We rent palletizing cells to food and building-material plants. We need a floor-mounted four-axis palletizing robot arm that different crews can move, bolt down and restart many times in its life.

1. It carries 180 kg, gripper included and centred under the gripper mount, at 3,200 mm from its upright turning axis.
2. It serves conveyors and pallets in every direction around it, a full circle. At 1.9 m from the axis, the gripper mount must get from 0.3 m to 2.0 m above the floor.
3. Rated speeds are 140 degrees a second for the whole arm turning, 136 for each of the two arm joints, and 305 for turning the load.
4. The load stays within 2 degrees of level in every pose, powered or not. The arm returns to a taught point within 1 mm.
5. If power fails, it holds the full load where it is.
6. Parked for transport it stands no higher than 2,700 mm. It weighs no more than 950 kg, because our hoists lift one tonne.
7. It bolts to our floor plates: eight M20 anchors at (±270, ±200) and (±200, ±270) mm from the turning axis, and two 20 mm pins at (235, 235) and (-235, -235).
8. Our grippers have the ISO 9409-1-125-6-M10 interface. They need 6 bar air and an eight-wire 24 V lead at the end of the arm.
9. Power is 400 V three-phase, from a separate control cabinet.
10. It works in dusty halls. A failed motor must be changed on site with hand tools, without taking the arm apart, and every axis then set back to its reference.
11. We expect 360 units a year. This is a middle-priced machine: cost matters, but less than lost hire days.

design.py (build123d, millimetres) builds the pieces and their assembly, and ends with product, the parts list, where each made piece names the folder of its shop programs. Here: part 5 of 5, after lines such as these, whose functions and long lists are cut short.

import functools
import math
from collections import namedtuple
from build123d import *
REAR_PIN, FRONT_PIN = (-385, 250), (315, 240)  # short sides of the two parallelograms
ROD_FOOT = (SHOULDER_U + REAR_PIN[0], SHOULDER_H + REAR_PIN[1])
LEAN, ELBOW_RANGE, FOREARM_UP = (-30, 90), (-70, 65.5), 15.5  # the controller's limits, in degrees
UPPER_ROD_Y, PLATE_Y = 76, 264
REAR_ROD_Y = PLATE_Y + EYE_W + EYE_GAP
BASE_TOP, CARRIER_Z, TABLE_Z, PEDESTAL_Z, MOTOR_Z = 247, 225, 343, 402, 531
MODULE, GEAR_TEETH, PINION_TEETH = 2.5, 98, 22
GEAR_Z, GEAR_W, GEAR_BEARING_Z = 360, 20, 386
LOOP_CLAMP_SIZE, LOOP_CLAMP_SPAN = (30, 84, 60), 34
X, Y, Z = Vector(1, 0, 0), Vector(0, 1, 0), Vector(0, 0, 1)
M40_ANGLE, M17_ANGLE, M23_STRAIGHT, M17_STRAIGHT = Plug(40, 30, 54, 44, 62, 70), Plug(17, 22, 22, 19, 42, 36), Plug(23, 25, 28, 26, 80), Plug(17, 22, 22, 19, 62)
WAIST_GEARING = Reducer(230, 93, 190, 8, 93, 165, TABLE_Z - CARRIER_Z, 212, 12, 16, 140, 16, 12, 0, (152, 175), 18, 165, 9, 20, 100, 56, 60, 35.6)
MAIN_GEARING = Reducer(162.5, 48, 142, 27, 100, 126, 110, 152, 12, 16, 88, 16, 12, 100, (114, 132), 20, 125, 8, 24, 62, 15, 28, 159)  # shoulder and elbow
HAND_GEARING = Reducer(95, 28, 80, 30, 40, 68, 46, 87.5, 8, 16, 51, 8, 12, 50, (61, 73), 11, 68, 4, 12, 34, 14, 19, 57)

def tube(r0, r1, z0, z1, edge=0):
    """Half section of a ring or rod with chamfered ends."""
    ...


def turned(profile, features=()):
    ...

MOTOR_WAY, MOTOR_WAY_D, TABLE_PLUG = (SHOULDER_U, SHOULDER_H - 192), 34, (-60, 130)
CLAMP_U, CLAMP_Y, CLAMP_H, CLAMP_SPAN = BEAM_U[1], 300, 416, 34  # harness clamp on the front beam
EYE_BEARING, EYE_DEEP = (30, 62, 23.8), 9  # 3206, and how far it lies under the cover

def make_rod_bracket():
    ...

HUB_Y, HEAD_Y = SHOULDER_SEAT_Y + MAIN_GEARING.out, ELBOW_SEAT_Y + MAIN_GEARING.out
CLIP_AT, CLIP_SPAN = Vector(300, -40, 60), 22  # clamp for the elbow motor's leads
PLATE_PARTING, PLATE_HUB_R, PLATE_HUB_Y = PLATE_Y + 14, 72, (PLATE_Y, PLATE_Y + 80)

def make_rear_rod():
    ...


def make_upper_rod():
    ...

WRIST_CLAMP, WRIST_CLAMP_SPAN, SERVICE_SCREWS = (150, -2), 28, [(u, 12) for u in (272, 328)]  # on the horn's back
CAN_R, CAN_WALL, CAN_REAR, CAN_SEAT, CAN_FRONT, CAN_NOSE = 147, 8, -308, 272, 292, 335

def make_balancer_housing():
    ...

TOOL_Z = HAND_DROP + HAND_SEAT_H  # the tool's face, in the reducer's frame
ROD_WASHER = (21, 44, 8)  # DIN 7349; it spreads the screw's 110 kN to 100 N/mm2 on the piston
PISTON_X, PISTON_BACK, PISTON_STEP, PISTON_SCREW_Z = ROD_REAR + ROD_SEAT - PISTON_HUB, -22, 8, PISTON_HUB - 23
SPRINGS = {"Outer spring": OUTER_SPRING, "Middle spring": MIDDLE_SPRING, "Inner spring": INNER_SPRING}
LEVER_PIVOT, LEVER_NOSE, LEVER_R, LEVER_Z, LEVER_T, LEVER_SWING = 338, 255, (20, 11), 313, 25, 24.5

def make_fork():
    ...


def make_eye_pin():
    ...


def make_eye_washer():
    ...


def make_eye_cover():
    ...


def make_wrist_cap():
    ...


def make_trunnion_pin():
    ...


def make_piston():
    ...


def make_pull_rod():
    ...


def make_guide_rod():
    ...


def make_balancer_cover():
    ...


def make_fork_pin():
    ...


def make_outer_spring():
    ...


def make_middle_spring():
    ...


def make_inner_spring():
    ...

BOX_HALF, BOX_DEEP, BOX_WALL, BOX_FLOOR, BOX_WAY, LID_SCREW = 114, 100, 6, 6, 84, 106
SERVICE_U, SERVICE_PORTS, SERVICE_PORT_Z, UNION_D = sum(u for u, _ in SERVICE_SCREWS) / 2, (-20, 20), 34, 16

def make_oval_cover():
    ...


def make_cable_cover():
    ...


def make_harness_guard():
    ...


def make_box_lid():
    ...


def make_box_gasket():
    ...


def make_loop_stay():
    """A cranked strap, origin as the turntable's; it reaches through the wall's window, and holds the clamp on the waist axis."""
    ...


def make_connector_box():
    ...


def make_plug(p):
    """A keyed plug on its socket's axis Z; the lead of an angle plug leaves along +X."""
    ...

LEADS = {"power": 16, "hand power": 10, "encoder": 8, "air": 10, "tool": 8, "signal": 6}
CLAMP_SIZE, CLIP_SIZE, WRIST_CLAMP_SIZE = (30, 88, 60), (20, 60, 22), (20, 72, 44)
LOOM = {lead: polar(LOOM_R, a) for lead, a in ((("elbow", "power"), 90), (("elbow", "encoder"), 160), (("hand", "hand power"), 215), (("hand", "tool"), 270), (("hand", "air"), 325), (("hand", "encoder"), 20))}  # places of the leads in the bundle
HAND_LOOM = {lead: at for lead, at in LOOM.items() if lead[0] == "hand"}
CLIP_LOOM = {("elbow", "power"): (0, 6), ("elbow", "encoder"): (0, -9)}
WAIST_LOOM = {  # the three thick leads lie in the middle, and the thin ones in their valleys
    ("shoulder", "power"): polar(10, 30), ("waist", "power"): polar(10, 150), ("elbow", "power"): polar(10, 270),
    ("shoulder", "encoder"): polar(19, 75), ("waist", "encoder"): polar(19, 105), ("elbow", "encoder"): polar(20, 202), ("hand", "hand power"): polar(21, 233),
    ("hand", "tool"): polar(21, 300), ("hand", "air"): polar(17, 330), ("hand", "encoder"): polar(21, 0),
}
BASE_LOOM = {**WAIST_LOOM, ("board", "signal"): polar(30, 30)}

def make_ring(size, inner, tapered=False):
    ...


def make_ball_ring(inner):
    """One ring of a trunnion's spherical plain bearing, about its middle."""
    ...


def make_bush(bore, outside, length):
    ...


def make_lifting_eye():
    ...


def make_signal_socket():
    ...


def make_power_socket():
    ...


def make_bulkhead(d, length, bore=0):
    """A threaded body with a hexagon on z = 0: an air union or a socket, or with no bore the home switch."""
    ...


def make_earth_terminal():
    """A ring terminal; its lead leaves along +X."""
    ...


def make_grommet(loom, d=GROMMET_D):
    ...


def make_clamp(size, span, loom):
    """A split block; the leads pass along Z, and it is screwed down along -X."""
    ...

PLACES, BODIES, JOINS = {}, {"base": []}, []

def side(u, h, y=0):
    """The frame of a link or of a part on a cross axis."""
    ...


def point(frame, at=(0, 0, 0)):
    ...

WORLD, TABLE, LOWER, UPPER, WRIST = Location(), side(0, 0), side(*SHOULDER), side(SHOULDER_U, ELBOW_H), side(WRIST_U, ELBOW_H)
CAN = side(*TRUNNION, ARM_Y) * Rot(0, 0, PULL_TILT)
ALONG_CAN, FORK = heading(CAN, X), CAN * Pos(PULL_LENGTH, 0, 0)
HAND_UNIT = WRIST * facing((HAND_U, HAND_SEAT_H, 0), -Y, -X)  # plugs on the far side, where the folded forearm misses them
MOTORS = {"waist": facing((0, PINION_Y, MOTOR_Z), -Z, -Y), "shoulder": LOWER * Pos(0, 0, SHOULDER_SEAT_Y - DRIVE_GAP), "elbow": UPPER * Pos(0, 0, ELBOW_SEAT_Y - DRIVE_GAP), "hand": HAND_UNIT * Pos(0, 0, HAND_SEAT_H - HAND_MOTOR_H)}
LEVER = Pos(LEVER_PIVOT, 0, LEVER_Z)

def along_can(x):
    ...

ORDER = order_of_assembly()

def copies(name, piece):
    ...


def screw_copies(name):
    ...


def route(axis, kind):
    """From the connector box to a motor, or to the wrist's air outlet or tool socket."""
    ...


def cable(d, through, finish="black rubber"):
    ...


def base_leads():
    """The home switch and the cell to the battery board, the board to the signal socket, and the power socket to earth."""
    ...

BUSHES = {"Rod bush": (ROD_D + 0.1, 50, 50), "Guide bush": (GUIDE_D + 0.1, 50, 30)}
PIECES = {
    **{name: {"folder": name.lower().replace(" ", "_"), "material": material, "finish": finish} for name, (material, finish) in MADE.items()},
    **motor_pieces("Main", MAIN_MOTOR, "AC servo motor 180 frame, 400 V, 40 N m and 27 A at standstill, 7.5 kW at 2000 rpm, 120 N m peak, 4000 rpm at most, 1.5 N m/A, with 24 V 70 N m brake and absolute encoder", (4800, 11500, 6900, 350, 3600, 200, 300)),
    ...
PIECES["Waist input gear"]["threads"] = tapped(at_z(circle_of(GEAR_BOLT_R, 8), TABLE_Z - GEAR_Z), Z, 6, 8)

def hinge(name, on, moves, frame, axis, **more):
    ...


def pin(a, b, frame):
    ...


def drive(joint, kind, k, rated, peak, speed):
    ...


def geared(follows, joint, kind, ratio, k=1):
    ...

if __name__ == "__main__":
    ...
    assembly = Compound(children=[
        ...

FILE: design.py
        *copies("Wrist cap", make_wrist_cap()),  # Wrist cap
        *copies("Balancer housing", make_balancer_housing()),  # Balancer housing
        *copies("Rod bush", make_bush(*BUSHES["Rod bush"])),  # Rod bush
        *copies("Trunnion bearing inner ring", make_ball_ring(inner=True)),  # Trunnion bearing inner ring
        *copies("Trunnion bearing outer ring", make_ball_ring(inner=False)),  # Trunnion bearing outer ring
        *copies("Lifting eye", make_lifting_eye()),  # Lifting eye
        *copies("Outer spring", make_outer_spring()),  # Outer spring
        *copies("Middle spring", make_middle_spring()),  # Middle spring
        *copies("Inner spring", make_inner_spring()),  # Inner spring
        *copies("Piston", make_piston()),  # Piston
        *copies("Pull rod", make_pull_rod()),  # Pull rod
        *copies("Rod washer", turned(tube(ROD_WASHER[0] / 2, ROD_WASHER[1] / 2, 0, ROD_WASHER[2]))),  # Rod washer
        *copies("Guide bush", make_bush(*BUSHES["Guide bush"])),  # Guide bush
        *copies("Fork", make_fork()),  # Fork
        *copies("Balancer cover", make_balancer_cover()),  # Balancer cover
        *copies("Guide rod", make_guide_rod()),  # Guide rod
        *copies("Fork pin", make_fork_pin()),  # Fork pin
        *copies("Trunnion pin", make_trunnion_pin()),  # Trunnion pin
        *copies("Rod bracket", make_rod_bracket()),  # Rod bracket
        *copies("Harness guard", make_harness_guard()),  # Harness guard
        *copies("Washer", turned(tube(8.5, 15, 0, 3))),  # Washer

        *copies("Rear rod", make_rear_rod()),  # Rear rod
        *copies("Eye pin", make_eye_pin()),  # Eye pin
        *copies("Eye bearing inner ring", make_ring(EYE_BEARING, inner=True)),  # Eye bearing inner ring
        *copies("Eye bearing outer ring", make_ring(EYE_BEARING, inner=False)),  # Eye bearing outer ring
        *copies("Eye washer", make_eye_washer()),  # Eye washer
        *copies("Eye cover", make_eye_cover()),  # Eye cover
        *copies("Upper rod", make_upper_rod()),  # Upper rod
        *copies("Upright lead bush", turned(tube(MOTOR_WAY_D / 2 - 1.6, MOTOR_WAY_D / 2 + 0.2, 0, 38, 0.5))),  # Upright lead bush
        *copies("Harness clamp", make_clamp(CLAMP_SIZE, CLAMP_SPAN, LOOM)),  # Harness clamp
        *copies("Loop stay", make_loop_stay()),  # Loop stay
        *copies("Upper loop clamp", make_clamp(LOOP_CLAMP_SIZE, LOOP_CLAMP_SPAN, WAIST_LOOM)),  # Upper loop clamp
        *copies("Lower loop clamp", make_clamp(LOOP_CLAMP_SIZE, LOOP_CLAMP_SPAN, {lead: (b, -a) for lead, (a, b) in WAIST_LOOM.items()})),  # Lower loop clamp
        *copies("Loom grommet", make_grommet(LOOM)),  # Loom grommet
        *copies("Oval cover", make_oval_cover()),  # Oval cover
        *copies("Cable cover", make_cable_cover()),  # Cable cover
        *copies("Hand grommet", make_grommet(HAND_LOOM)),  # Hand grommet
        *copies("Lead clamp", make_clamp(CLIP_SIZE, CLIP_SPAN, CLIP_LOOM)),  # Lead clamp
        *copies("Wrist clamp", make_clamp(WRIST_CLAMP_SIZE, WRIST_CLAMP_SPAN, HAND_LOOM)),  # Wrist clamp
        *copies("Main power plug", make_plug(M40_ANGLE)),  # Main power plug
        *copies("Encoder plug", make_plug(M17_ANGLE)),  # Encoder plug
        *copies("Hand power plug", make_plug(M23_STRAIGHT)),  # Hand power plug
        *copies("Hand encoder plug", make_plug(M17_STRAIGHT)),  # Hand encoder plug
        *copies("Connector box", make_connector_box()),  # Connector box
        *copies("Power socket", make_power_socket()),  # Power socket
        *copies("Signal socket", make_signal_socket()),  # Signal socket
        *copies("Entry grommet", make_grommet({lead: (a, -b) for lead, (a, b) in BASE_LOOM.items()}, BOX_WAY)),  # Entry grommet
        *copies("Air inlet", make_bulkhead(UNION_D, 20, 8)),  # Air inlet
        *copies("Box gasket", make_box_gasket()),  # Box gasket
        *copies("Earth terminal", make_earth_terminal()),  # Earth terminal
        *copies("Box lid", make_box_lid()),  # Box lid
        *screw_copies("Sunk screw M5x16"),  # Sunk screw M5x16
        *screw_copies("Sunk screw M8x30"),  # Sunk screw M8x30
        *screw_copies("Sunk screw M12x30"),  # Sunk screw M12x30
        *screw_copies("Sunk screw M12x80"),  # Sunk screw M12x80
        *screw_copies("Set screw M12x60"),  # Set screw M12x60
        *screw_copies("Cap screw M5x10"),  # Cap screw M5x10
        *screw_copies("Cap screw M6x12"),  # Cap screw M6x12
        *screw_copies("Cap screw M6x16"),  # Cap screw M6x16
        *screw_copies("Cap screw M6x20"),  # Cap screw M6x20
        *screw_copies("Cap screw M6x30"),  # Cap screw M6x30
        *screw_copies("Cap screw M6x40"),  # Cap screw M6x40
        *screw_copies("Cap screw M6x55"),  # Cap screw M6x55
        *screw_copies("Cap screw M6x70"),  # Cap screw M6x70
        *screw_copies("Cap screw M8x20"),  # Cap screw M8x20
        *screw_copies("Cap screw M8x25"),  # Cap screw M8x25
        *screw_copies("Cap screw M8x40"),  # Cap screw M8x40
        *screw_copies("Cap screw M8x45"),  # Cap screw M8x45
        *screw_copies("Cap screw M8x65"),  # Cap screw M8x65
        *screw_copies("Cap screw M12x30"),  # Cap screw M12x30
        *screw_copies("Cap screw M12x35"),  # Cap screw M12x35
        *screw_copies("Cap screw M12x70"),  # Cap screw M12x70
        *screw_copies("Cap screw M12x100"),  # Cap screw M12x100
        *screw_copies("Cap screw M16x50"),  # Cap screw M16x50
        *screw_copies("Cap screw M16x60"),  # Cap screw M16x60
        *screw_copies("Cap screw M20x40"),  # Cap screw M20x40
        *screw_copies("Cap screw M20x55"),  # Cap screw M20x55
        *screw_copies("Cap screw M20x60"),  # Cap screw M20x60
        *screw_copies("Button screw M4x12"),  # Button screw M4x12
        *screw_copies("Button screw M5x10"),  # Button screw M5x10
        *screw_copies("Button screw M5x12"),  # Button screw M5x12
        *screw_copies("Button screw M6x12"),  # Button screw M6x12
        *screw_copies("Button screw M8x20"),  # Button screw M8x20
        *screw_copies("Tapping screw 2.9x9.5"),  # Tapping screw 2.9x9.5
        *screw_copies("Tapping screw 3.9x13"),  # Tapping screw 3.9x13
    ])

    product = {
        "name": "Four-axis palletizing robot, 180 kg, 3200 mm",
        "yearly": 360,
        "pieces": PIECES,
        "bodies": BODIES,
        "joins": JOINS,
        "joints": [
            hinge("waist", "base", "turntable", Pos(0, 0, TABLE_Z), Z, range=[-180, 180]),
            hinge("stop lever", "base", "stop lever", LEVER, Z, range=[-LEVER_SWING, LEVER_SWING]),
            # The controller keeps the forearm between 15.5 above and 120 below level, so each of these runs its range with the other one set.
            hinge("shoulder", "turntable", "lower arm", LOWER * Pos(0, 0, HUB_Y), -Y, range=list(LEAN), after={"elbow": LEAN[0] + FOREARM_UP - 0.5}),
            hinge("elbow", "lower arm", "forearm", UPPER * Pos(0, 0, HEAD_Y), Y, range=list(ELBOW_RANGE), after={"shoulder": ELBOW_RANGE[1] - FOREARM_UP}),
            hinge("wrist pivot", "forearm", "wrist", WRIST, Y),
            hinge("flange", "wrist", "flange", HAND_UNIT, Z, range=[-360, 360]),
            hinge("plate pivot", "lower arm", "elbow plate", UPPER * Pos(0, 0, PLATE_HUB_Y[0] + 40), Y),
            hinge("rod foot", "turntable", "rear rod", side(*ROD_FOOT, REAR_ROD_Y + 20), Y),
            hinge("front pin", "elbow plate", "upper rod", UPPER * Pos(*FRONT_PIN, UPPER_ROD_Y + 20), Y),
            hinge("trunnion", "turntable", "balancer", CAN, Y),
            # The stroke has no stops of its own: it ends where the shoulder's range does.
            {"name": "balancer stroke", "type": "slide", "on": "balancer", "moves": "piston", "at": list(along_can(CAN_NOSE - 25).position), "axis": list(ALONG_CAN), "range": [-1, 194]},
            hinge("centre gear", "turntable", "centre gear", Pos(0, 0, GEAR_BEARING_Z), Z),
            hinge("waist rotor", "turntable", "waist rotor", MOTORS["waist"], Z),
            hinge("shoulder rotor", "turntable", "shoulder rotor", MOTORS["shoulder"], -Y),
            hinge("elbow rotor", "forearm", "elbow rotor", MOTORS["elbow"], Y),
            hinge("hand rotor", "wrist", "hand rotor", MOTORS["hand"], Z),
        ],
        "loops": [
            pin("rear rod", "elbow plate", UPPER * Pos(*REAR_PIN, PLATE_Y + 20)),
            pin("upper rod", "wrist", WRIST * Pos(*FRONT_PIN, UPPER_ROD_Y + 20)),
            pin("piston", "lower arm", FORK),
        ],
        "couples": [
            geared("centre gear", "waist", "Waist", -WAIST_GEARING.ratio),
            {"follows": "waist rotor", "drive": "centre gear", "ratio": -GEAR_TEETH / PINION_TEETH, "between": ["Waist pinion-1", "Centre gear-1"]},
            geared("shoulder rotor", "shoulder", "Main", MAIN_GEARING.ratio),
            geared("elbow rotor", "elbow", "Main", -MAIN_GEARING.ratio, 2),
            geared("hand rotor", "flange", "Hand", HAND_GEARING.ratio),
        ],
        "followers": [{"joint": "stop lever", "between": ["Stop lever-1", "Cap screw M20x40-1"], "pushed": True}],
        # At the worst pose the payload and the arm ask 3300 N m of the elbow, and 4200 N m of the shoulder after the balancer.
        # The motor's 40 N m give 5090 N m through 159:1 at 80 per cent, so the reducers set the ratings. At full speed, 3700 rpm, its back-EMF is 335 V.
        # The hard stops bear the drives' peak torque and a run-in at teaching speed; from full speed the controller brakes the axes before them.
        # The elbow's upper stop loads the rear rod: it bears the run-in, but not the peak torque.
        "drives": [drive("waist", "Main", 1, 3136, 7840, 140), drive("shoulder", "Main", 2, 4900, 12250, 136), drive("elbow", "Main", 3, 4900, 12250, 136), drive("flange", "Hand", 1, 400, 1029, 305)],
        "tools": [{"on": "Tool flange-1", "at": list(point(HAND_UNIT, Z * TOOL_Z)), "payload_kg": 180}],
        "springs": [{"copy": f"{name}-1", "from": ["balancer", list(along_can(CAN_SEAT - spring.end).position)], "to": ["piston", list(along_can(PISTON_X + spring.start).position)]} for name, spring in SPRINGS.items()],
        # Supply, from the controller's cabinet, which is left out and holds the four servo drives with their fuses, the contactors and the stop buttons:
        #   400 V three-phase from each drive, 27 A rated and limited to 65 A (wrist 5.4 A and 15 A): power socket, lead of 6 mm2 (wrist 1.5) with earth, power plug of each motor.
        #   Earth: from the power socket's frame to the screw in the base, and by a core of each power lead to that motor's frame and link.
        #   24 V 1.5 A from each drive's brake output: two cores of the same lead. A stop button has the drives brake at their peak torque and then cuts
        #   their power (stop category 1); the brakes fall in, and hold 11100 N m at the joint, 2.7 times the load.
        #   5 V 0.2 A and serial data from each drive: signal socket, encoder lead, encoder plug of each motor.
        #   3.6 V, under 1 mA, from the cell: battery board, its lead to the signal socket, two cores of each encoder lead.
        #   24 V 0.2 A from a controller input: signal socket, battery board, home switch.
        #   24 V 2 A and six signals for the gripper: signal socket, tool lead, tool socket on the wrist.
        #   Air, 6 bar: inlet on the connector box, hose, outlet on the wrist.
        # The leads that pass the waist are PUR-sheathed robot cable, rated for a twist of 360 degrees a metre each way; the hose is polyurethane.
        "cables": [
            *(cable(LEADS[kind], route(axis, kind)) for axis in ("waist", "shoulder", "elbow") for kind in ("power", "encoder")),
            *(cable(LEADS[kind], route(axis, kind)) for axis, kind in HAND_LOOM),
            *base_leads(),
        ],
        "order": ORDER,
        "show": [
            {"move": {"waist": -45, "shoulder": 30, "elbow": -5}, "seconds": 1.3},
            {"move": {"shoulder": 10}, "seconds": 0.8},
            {"move": {"waist": 135, "flange": 180, "shoulder": -15, "elbow": -35}, "seconds": 2.1},
            {"move": {"shoulder": 55, "elbow": 5}, "seconds": 1.7},
            {"move": {"waist": 0, "shoulder": 0, "elbow": 0, "flange": 0}, "seconds": 2.0},
        ],
        "stands": False,
        "mounted": ["Base-1"],
        "carries": [{"on": ["Tool flange-1"], "newtons": 1766}],
        "spec": {"grams": 726000, "size": [None, None, 2401], "volts": 400, "mates": [["Tool flange-1", "PCD 125"]]},
    }
